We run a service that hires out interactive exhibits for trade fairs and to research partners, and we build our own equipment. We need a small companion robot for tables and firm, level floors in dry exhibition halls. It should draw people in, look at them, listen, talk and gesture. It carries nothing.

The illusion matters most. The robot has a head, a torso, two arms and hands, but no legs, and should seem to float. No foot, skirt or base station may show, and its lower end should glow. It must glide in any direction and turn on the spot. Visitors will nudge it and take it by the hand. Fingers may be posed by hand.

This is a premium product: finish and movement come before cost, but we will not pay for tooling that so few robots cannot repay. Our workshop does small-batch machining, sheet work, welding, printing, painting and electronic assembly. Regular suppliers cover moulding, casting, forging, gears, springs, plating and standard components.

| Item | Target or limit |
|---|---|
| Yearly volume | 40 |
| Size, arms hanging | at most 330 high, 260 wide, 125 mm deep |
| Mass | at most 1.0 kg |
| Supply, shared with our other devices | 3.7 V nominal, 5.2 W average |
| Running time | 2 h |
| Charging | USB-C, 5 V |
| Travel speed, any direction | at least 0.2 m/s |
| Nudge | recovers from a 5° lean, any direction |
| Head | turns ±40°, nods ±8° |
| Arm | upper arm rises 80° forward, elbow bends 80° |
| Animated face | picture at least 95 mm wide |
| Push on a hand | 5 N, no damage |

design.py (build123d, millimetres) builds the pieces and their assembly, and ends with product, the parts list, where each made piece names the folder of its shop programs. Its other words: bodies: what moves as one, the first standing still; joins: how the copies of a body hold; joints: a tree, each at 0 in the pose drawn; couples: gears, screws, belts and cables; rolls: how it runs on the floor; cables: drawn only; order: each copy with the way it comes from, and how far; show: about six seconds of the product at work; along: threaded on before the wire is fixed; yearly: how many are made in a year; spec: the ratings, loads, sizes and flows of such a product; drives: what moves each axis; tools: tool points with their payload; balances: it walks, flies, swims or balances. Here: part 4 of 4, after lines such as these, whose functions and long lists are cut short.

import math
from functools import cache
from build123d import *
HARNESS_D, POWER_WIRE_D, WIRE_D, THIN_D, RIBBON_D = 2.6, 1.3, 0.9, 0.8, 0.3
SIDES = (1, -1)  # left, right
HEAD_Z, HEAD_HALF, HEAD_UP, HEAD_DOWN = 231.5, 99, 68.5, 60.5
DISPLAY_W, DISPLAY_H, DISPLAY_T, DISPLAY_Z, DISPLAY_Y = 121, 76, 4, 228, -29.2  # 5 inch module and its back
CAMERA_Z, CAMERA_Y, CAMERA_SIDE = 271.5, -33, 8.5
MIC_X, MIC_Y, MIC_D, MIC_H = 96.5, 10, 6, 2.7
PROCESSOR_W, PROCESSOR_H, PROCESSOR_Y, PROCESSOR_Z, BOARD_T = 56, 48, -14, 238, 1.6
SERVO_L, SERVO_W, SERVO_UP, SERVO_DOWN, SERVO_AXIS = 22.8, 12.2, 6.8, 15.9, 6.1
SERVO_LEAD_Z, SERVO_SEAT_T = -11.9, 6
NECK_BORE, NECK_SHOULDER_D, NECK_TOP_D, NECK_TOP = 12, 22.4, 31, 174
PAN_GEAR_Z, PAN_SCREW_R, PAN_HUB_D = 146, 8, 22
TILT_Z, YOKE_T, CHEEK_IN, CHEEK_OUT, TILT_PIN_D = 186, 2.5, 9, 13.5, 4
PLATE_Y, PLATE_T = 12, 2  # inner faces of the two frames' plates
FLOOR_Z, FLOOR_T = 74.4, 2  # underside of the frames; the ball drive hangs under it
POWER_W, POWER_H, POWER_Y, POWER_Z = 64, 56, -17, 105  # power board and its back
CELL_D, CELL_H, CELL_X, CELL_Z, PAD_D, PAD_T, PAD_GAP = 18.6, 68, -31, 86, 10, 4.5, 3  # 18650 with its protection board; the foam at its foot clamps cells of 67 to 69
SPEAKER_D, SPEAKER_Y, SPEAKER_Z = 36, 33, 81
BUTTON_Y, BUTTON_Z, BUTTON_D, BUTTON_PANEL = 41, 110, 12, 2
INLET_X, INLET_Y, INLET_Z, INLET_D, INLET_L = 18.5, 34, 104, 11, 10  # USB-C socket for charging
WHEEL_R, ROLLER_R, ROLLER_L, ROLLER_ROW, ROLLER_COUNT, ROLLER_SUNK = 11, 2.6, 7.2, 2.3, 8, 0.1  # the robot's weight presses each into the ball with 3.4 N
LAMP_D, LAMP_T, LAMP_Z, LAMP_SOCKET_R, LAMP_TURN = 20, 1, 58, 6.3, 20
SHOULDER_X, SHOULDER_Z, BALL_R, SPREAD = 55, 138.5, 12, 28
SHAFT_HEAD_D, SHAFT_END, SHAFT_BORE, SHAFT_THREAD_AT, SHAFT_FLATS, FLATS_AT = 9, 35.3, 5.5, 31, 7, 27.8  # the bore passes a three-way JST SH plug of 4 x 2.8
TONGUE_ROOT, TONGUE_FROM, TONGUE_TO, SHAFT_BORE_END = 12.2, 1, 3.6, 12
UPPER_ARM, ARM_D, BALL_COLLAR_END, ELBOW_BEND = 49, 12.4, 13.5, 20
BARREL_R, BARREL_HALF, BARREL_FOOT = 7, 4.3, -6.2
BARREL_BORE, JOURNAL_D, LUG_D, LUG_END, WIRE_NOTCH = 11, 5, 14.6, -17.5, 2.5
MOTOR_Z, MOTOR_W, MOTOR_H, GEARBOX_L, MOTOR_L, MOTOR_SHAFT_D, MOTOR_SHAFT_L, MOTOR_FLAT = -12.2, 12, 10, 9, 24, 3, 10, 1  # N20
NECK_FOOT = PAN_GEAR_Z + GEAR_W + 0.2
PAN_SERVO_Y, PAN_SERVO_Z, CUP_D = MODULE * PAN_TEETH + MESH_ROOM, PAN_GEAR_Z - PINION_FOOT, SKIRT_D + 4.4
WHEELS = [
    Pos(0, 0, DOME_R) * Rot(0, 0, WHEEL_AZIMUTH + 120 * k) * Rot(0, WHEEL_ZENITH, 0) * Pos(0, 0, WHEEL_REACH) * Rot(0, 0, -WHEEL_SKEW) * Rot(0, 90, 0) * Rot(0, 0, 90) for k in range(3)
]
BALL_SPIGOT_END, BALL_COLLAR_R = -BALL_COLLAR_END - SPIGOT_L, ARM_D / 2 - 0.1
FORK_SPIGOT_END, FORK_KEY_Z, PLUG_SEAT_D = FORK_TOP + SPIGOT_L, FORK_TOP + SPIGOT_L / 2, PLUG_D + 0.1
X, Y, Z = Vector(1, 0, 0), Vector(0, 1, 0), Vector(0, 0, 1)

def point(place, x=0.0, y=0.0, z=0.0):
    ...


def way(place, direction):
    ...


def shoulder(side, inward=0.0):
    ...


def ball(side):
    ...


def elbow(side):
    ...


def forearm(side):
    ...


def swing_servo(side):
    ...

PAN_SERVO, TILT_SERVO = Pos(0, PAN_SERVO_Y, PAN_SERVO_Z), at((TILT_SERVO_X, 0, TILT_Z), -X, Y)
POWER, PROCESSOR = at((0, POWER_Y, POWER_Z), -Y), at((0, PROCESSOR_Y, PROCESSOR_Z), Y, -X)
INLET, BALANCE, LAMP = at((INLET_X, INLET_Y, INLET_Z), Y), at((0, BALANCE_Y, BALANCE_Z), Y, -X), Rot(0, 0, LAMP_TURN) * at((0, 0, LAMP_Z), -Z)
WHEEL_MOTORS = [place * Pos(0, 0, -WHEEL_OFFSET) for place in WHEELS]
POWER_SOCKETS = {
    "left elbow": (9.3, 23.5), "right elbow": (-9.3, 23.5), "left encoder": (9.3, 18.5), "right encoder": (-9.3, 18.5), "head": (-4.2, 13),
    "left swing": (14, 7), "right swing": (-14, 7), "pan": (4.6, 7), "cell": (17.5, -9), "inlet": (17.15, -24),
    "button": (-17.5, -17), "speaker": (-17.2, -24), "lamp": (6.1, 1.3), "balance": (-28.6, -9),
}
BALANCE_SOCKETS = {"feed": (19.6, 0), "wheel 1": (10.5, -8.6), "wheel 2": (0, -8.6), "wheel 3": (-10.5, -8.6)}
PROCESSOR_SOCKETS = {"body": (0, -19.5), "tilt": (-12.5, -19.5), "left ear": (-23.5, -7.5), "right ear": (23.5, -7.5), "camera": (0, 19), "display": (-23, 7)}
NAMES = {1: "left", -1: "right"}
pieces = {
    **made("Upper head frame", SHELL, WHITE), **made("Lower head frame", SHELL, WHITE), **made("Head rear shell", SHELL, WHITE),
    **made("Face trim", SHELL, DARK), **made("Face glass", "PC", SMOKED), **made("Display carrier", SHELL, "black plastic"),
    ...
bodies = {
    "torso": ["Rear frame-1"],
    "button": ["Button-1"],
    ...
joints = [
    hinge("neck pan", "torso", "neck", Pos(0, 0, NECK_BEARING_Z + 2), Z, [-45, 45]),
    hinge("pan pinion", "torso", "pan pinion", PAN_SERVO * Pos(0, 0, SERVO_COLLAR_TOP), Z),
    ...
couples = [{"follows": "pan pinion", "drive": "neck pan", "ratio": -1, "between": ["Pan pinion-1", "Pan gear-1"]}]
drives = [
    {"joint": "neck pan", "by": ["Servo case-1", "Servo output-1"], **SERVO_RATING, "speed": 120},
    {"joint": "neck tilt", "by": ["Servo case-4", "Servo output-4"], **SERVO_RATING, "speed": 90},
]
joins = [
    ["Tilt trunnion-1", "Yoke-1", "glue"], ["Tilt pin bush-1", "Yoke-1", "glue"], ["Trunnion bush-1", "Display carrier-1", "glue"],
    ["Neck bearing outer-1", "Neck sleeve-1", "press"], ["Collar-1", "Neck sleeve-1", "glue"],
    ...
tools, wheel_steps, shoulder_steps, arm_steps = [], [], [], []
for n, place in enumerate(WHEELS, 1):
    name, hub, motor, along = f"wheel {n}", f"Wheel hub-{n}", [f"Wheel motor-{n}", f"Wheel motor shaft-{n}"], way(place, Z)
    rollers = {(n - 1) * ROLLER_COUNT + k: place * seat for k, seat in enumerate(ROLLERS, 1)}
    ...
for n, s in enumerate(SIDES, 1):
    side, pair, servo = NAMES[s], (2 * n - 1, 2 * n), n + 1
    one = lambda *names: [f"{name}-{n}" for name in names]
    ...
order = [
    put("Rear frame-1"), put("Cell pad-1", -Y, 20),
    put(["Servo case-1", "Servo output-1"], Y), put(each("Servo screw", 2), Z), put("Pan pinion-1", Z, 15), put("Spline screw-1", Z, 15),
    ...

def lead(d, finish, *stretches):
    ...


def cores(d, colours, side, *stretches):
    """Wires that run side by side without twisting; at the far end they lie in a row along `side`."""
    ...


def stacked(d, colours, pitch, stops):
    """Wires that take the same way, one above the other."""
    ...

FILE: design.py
def laid(body, *corners, radius=4.3):
    """Straight runs on one body, with round bends."""
    corners = [Vector(c) for c in corners]
    ways = [(b - a).normalized() for a, b in zip(corners, corners[1:])]
    stops = [(corners[0], ways[0])]
    for corner, before, after in zip(corners[1:], ways, ways[1:]):
        half = math.radians(before.get_angle(after)) / 2
        reach, rise = radius * math.tan(half), radius / math.cos(half) - radius
        stops += [(corner - before * reach, before), (corner + (after - before).normalized() * rise, (before + after).normalized()), (corner + after * reach, after)]
    stops.append((corners[-1], ways[-1]))
    return [[body, *stop] for stop, last in zip(stops, [None] + stops) if last is None or (stop[0] - last[0]).length > 0.5]


def plug(board, sockets, name, height=0.0):
    return point(board, *sockets[name], BOARD_T + height)


def from_power(name, *corners, height=10.0, **bend):
    """Out of a socket of the power board, and back past the board's edge."""
    start = plug(POWER, POWER_SOCKETS, name)
    top = start - Y * height
    return laid("torso", start, top, (corners[0][0], top.Y, corners[0][2]), *corners, **bend)


def to_processor(name, *corners, **bend):
    end = plug(PROCESSOR, PROCESSOR_SOCKETS, name)
    return laid("head", *corners, (end.X, corners[-1][1], end.Z), end, **bend)


def slack_turn(place, top, foot, near=1.2, far=4, steps=20):
    """One loose turn in the upper arm. It holds 12.5 of slack, of which the elbow takes up 10 as it bends to its stop."""
    def spot(t):
        turn, r = 2 * math.pi * t - math.sin(2 * math.pi * t), near + (far - near) * math.sin(math.pi * t) ** 2
        return point(place, r * math.sin(turn), -r * math.cos(turn), top + (foot - top) * t)

    return [(spot(k / steps), spot(k / steps + 0.001) - spot(k / steps - 0.001)) for k in range(steps + 1)]


def elbow_lead(s):
    """Two jacketed three-core leads, for motor and encoder. Their unlike plugs go one behind the other through fork, arm, ball and shaft, so the arm comes off whole."""
    side, x = NAMES[s], POWER_SOCKETS[f"{NAMES[s]} elbow"][0]
    arm, lower, wrap, flat = f"{side} upper arm", f"{side} forearm", BARREL_R + 0.9, MOTOR_H / 2 + WIRE_D / 2
    stop = lambda body, place, y, z, turn: [body, point(place, 0, y, z), way(place, Vector(0, math.cos(a := math.radians(turn)), -math.sin(a)))]
    round_barrel = lambda body, place, turn: stop(body, place, wrap * math.sin(a := math.radians(turn)), wrap * math.cos(a), turn)
    pair = cores(
        WIRE_D, ("black", "dark grey"), way(elbow(s), X),
        laid("torso", (x, POWER_Y, SHOULDER_Z), (x, 0, SHOULDER_Z), point(shoulder(s, SHAFT_END - 2))),
        [[f"{side} shoulder", point(shoulder(s, TONGUE_ROOT + 1), y=-0.7), s * X], [f"{side} shoulder", point(shoulder(s, 6), y=-0.75), s * X]],
        [stop(arm, ball(s), -0.75, -6, 90), *[[arm, *spot] for spot in slack_turn(elbow(s), UPPER_ARM + BALL_SPIGOT_END + 3, FORK_SPIGOT_END - 2)]],
        [stop(arm, elbow(s), -1.2, 11.9, 90), stop(arm, elbow(s), -0.3, 9.3, 51), round_barrel(arm, elbow(s), 14)],
        [round_barrel(lower, forearm(s), turn) for turn in (25, 57, 89, 121)],
        [stop(lower, forearm(s), 6.1, -6.6, 90), stop(lower, forearm(s), 6, LUG_END, 90), stop(lower, forearm(s), flat, LUG_END - 8, 90), stop(lower, forearm(s), flat, MOTOR_Z - MOTOR_L - 3, 90)],
    )
    for core, name, height in zip(sorted(pair, key=lambda core: core["through"][0][1].Z), ("elbow", "encoder"), (8, 11)):
        core["through"][:1] = from_power(f"{side} {name}", tuple(core["through"][0][1]), height=height)
    return pair


def servo_lead(name, side, *corners):
    """From a three-pin plug of 2.54 pitch, which stands 16.5 high, and up along the chest."""
    start = plug(POWER, POWER_SOCKETS, name)
    return cores(WIRE_D, SERVO_CORES, side, laid("torso", start, start - Y * 20, *corners, radius=3.3))


def swing_lead(s):
    name, gland, over = f"{NAMES[s]} swing", point(swing_servo(s), SERVO_AXIS - 1.5, 0, SERVO_LEAD_Z), POWER_Z + POWER_H / 2 + 2
    x = POWER_SOCKETS[name][0]
    return servo_lead(name, Y, (x, -33, over), (x, -10, over), (gland.X, 0, over), gland)


def round_frames(s, z):
    """From the power board's edge, between the frames and a flank, to behind the rear plate."""
    return [(s * (POWER_W / 2 + 2.5), POWER_Y - 4, z), (s * LANE_X, -PLATE_Y - 2, z), (s * LANE_X, PLATE_Y + 3, z), (s * (LANE_X - 8), REAR_LANE_Y, z)]


def to_back(name, *corners, height=9.0, drop=0.0, **bend):
    """The slack behind the frames lets the back panel come off with its leads on."""
    start = plug(POWER, POWER_SOCKETS, name)
    return laid("torso", start, start - Y * height, *round_frames(math.copysign(1, start.X), start.Z - drop), *corners, **bend)


def button_leads():
    y, z = BUTTON_Y - 20.5, POWER_Z + POWER_SOCKETS["button"][1]
    pair = cores(THIN_D, ("black", "black"), Z, to_back("button", (-25, 25, z), (-25, 25, BUTTON_Z), (-17, y, BUTTON_Z), (-13, y, BUTTON_Z), drop=3.5, radius=3.4))
    for core, z in zip(pair, (BUTTON_Z - 2.5, BUTTON_Z + 2.5)):
        end = core["through"][-1][1]
        core["through"] += laid("torso", end, end + X * 2, (-5, end.Y, z), (-1.1, end.Y, z), radius=3)[1:]
    return pair


def cell_lead():
    start, head = plug(POWER, POWER_SOCKETS, "cell"), Vector(CELL_X + CELL_H, 0, CELL_Z)
    edge, lane = round_frames(1, CELL_Z + 4)[:2]
    return stacked(POWER_WIRE_D, ("red",) * 3 + ("yellow",) + ("black",) * 3, 1.4, laid("torso", start, start - Y * 13.6, Vector(edge) + Z, Vector(lane) - Z, head + X * 5.6, head, radius=4.8))


def balance_feed():
    """Between two sockets that lie flat at the edges of their boards."""
    start, end = plug(POWER, POWER_SOCKETS, "balance", SIDE_PLUG_H), plug(BALANCE, BALANCE_SOCKETS, "feed", SIDE_PLUG_H)
    corners = (-LANE_X, start.Y, start.Z), (-LANE_X, end.Y, start.Z - 3), (end.X - 8, end.Y, end.Z)
    return stacked(THIN_D, ("red",) * 2 + ("black",) * 3 + ("white", "yellow"), 1, laid("torso", start, *corners, end, radius=4))


def wheel_lead(k, edge, *corners):
    """Two jacketed three-core leads on one plug, from an edge of the encoder's board up to the balance board."""
    start, end = point(WHEEL_MOTORS[k], *edge, -MOTOR_L - 2.5), plug(BALANCE, BALANCE_SOCKETS, f"wheel {k + 1}", SIDE_PLUG_H)
    return cores(WIRE_D, ("black", "dark grey"), X, laid("torso", start, *corners, (end.X, end.Y, WHEEL_LANE_Z), end, radius=6.3))


def lamp_lead():
    start, end = plug(POWER, POWER_SOCKETS, "lamp"), (0, LAMP_SOCKET_R, LAMP_T + SIDE_PLUG_H)
    corners = start - Y * 11, (9, -31, FLOOR_Z + 8), (17, -27, FLOOR_Z - 2), (17, -27, LAMP_Z - 2), point(LAMP, 0, 23, end[2])
    return cores(THIN_D, ("white", "black"), Z, laid("torso", start, *corners, point(LAMP, *end), radius=3.4))


def ear_lead(s):
    """Long enough for the rear shell to come off."""
    corners = ((s * (MIC_X - MIC_H), MIC_Y, HEAD_Z), (s * 75, MIC_Y, HEAD_Z), (s * 75, MIC_Y + 25, HEAD_Z))
    return cores(THIN_D, ("red", "black", "yellow", "white"), Z, to_processor(f"{NAMES[s]} ear", *corners))


SERVO_CORES, PAIR = ("brown", "red", "orange"), ("red", "black")
PAN_GLAND, TILT_GLAND = (point(servo, SERVO_AXIS - 1.5, 0, SERVO_LEAD_Z) for servo in (PAN_SERVO, TILT_SERVO))
SPEAKER_PADS = Vector(0, SPEAKER_Y - 4.6, SPEAKER_Z + 12)
LANE_X, REAR_LANE_Y, WHEEL_LANE_Z, SIDE_PLUG_H = 38.6, 23, 70.6, 1.6
PAN_LANE, UNDER_GEARS, HARNESS_BEND = 12, PAN_GEAR_Z - 2, 3.6 * HARNESS_D
CAMERA_PLUG, DISPLAY_PLUG = (plug(PROCESSOR, PROCESSOR_SOCKETS, name, 1) for name in ("camera", "display"))

# Rails
#   inlet  USB-C, 5 V, 1.6 A: 0.8 A charges the cell (five hours, from 0 to 45 C), and the rest feeds the logic through a diode, so the face runs while it charges
#   cell   3.7 V, 10 A, protected; three 3 A contacts a pole, 10 A fuse. With every motor stalled and the cell down to 3.4 V it gives 8.2 A
#   motors the cell behind a 10 milliohm MOSFET and a shunt, 7.2 A at most, on a plane; two step-up converters give the servos 5 V, 1.4 A each
#          the rear button opens that MOSFET directly, and so does the controller after a fall; a stalled arm or neck only loses its pulse, so that the wheels go on balancing
#   logic  behind the button's own MOSFET; 5 V, 1 A, third step-up converter: head, amplifier, lamp; 3.3 V, 0.6 A from a regulator on each board
# Loads and inputs
#   wheel motors, 0.6 A at stall           the motor rail, chopped to 3 V by a DRV8838 each on the balance board; six cores each, in two jackets, with their Hall encoders (3.3 V, timer inputs)
#   balance board                          inertial sensor and a controller of its own; seven cores from the power board: two for the motor rail, three returns, serial pair
#   pan and swing servos, 0.7 A at stall   a servo rail and a timer output each, their own three-core leads and plugs; at each start the swing servos run to both dogs
#   tilt servo, 0.7 A at stall             the same, through the neck harness and the processor board
#   elbow motors, 0.4 A at stall           the motor rail, one bridge each of the TB6612; their Hall encoders (3.3 V, timer inputs) are zeroed on the straight stop at a third of the voltage
#   neck harness                           eight cores in one sleeve: both 5 V rails, two returns, tilt pulse, serial pair, audio
#   display, camera, two microphones       processor board; two flat cables, and four cores to each digital microphone
#   speaker, lamp, inlet, button           power board, a pair each, on plugs of four different series; the chest light sits on that board
cables = [
    *[core for s in SIDES for core in elbow_lead(s) + swing_lead(s)],
    *servo_lead(
        "pan", Y, (POWER_SOCKETS["pan"][0], -36, SHOULDER_Z - 4), (PAN_LANE, -24, UNDER_GEARS), (PAN_LANE, PAN_SERVO_Y, UNDER_GEARS), (PAN_LANE + 1, PAN_SERVO_Y, PAN_GLAND.Z), PAN_GLAND,
    ),
    lead(
        HARNESS_D, "black rubber", from_power("head", (POWER_SOCKETS["head"][0], -22, SHOULDER_Z), (0, 0, SHOULDER_Z), (0, 0, NECK_FOOT), height=14.4, radius=HARNESS_BEND),
        [["neck", (0, 0, NECK_TOP), Z]], to_processor("body", (0, 0, TILT_Z + 8), radius=HARNESS_BEND),
    ),
    *cores(WIRE_D, SERVO_CORES, X, to_processor("tilt", TILT_GLAND, TILT_GLAND + Y * 10, (TILT_GLAND.X, TILT_GLAND.Y + 10, PROCESSOR_Z + PROCESSOR_SOCKETS["tilt"][1]))),
    *ear_lead(1), *ear_lead(-1),
    lead(RIBBON_D, "amber plastic", laid("head", (0, CAMERA_Y, CAMERA_Z), (0, CAMERA_PLUG.Y, CAMERA_Z), CAMERA_PLUG)),
    lead(RIBBON_D, "white plastic", laid("head", (40, DISPLAY_Y, DISPLAY_PLUG.Z), (40, DISPLAY_PLUG.Y, DISPLAY_PLUG.Z), DISPLAY_PLUG)),
    *cell_lead(), *balance_feed(), *button_leads(), *lamp_lead(),
    *wheel_lead(0, (0, MOTOR_H / 2 + 0.5)), *wheel_lead(1, (-MOTOR_W / 2, 0), (15.5, -4, WHEEL_LANE_Z), (11, 10, WHEEL_LANE_Z)), *wheel_lead(2, (-MOTOR_W / 2, -3)),
    *cores(THIN_D, PAIR, Z, to_back("speaker", (-22, 26, SPEAKER_Z), SPEAKER_PADS - X * 12, SPEAKER_PADS, radius=3)),
    *cores(POWER_WIRE_D, PAIR[::-1], Z, to_back("inlet", (25, 25, SPEAKER_Z + 5), (31, 19, INLET_Z), (INLET_X, 19, INLET_Z), point(INLET, z=-INLET_L), height=12, drop=2, radius=4.9)),
]


def course(ahead):
    """The robot's place on the floor, and how far each wheel has turned to roll it there."""
    return {"roll": ahead} | {f"wheel {n}": round(-math.degrees(ahead / WHEEL_R) * way(place, Z).X) for n, place in enumerate(WHEELS, 1)}


product = {
    "name": "Companion robot, balancing on a ball",
    "yearly": 40,
    "pieces": pieces, "bodies": bodies, "joints": joints, "couples": couples, "joins": joins, "drives": drives, "tools": tools, "order": order, "cables": cables,
    # It stands on its ball as an inverted pendulum, 0.8 kg with its centre 119 above the ball's: the balance board reads the lean 833 times a second, and the three wheels roll
    # the ball under that centre. At a friction of 0.6 they pass at least 0.03 N m to it, and they roll it at up to 0.63 m/s; a lean of 5 degrees is caught in 30 mm, at 0.21 m/s.
    # Turning together, they turn the robot on the spot. Switched off, it is laid on its back
    "balances": True,
    "rolls": {"along": -Y, "wheels": [["ball.lean", "Dome ball-1"]]},
    "show": [
        {"light": True, "seconds": 0.3},
        {"move": {**course(100), "neck tilt": -8, "left swing": -15, "right swing": -15}, "seconds": 1.2},
        {"move": {"neck pan": 35, "left swing": 65, "left elbow": 10}, "seconds": 1},
        {"move": {"left elbow": 45}, "seconds": 0.5},
        {"move": {"neck pan": -35, "neck tilt": 8, "left swing": -15, "left elbow": 0, "right swing": 65, "right elbow": 45}, "seconds": 1.3},
        {"move": {"neck pan": 0, "neck tilt": -5, "left swing": 25, "right swing": 25, "left elbow": 55, "right elbow": 55}, "seconds": 0.9},
        {"move": {**course(0), "neck tilt": 0, "left swing": 0, "right swing": 0, "left elbow": 0, "right elbow": 0}, "seconds": 1.2},
    ],
    "spec": {"size": [235, 110, 300], "grams": 770, "volts": 3.7, "watts": 5.2, "run_hours": 2},
}
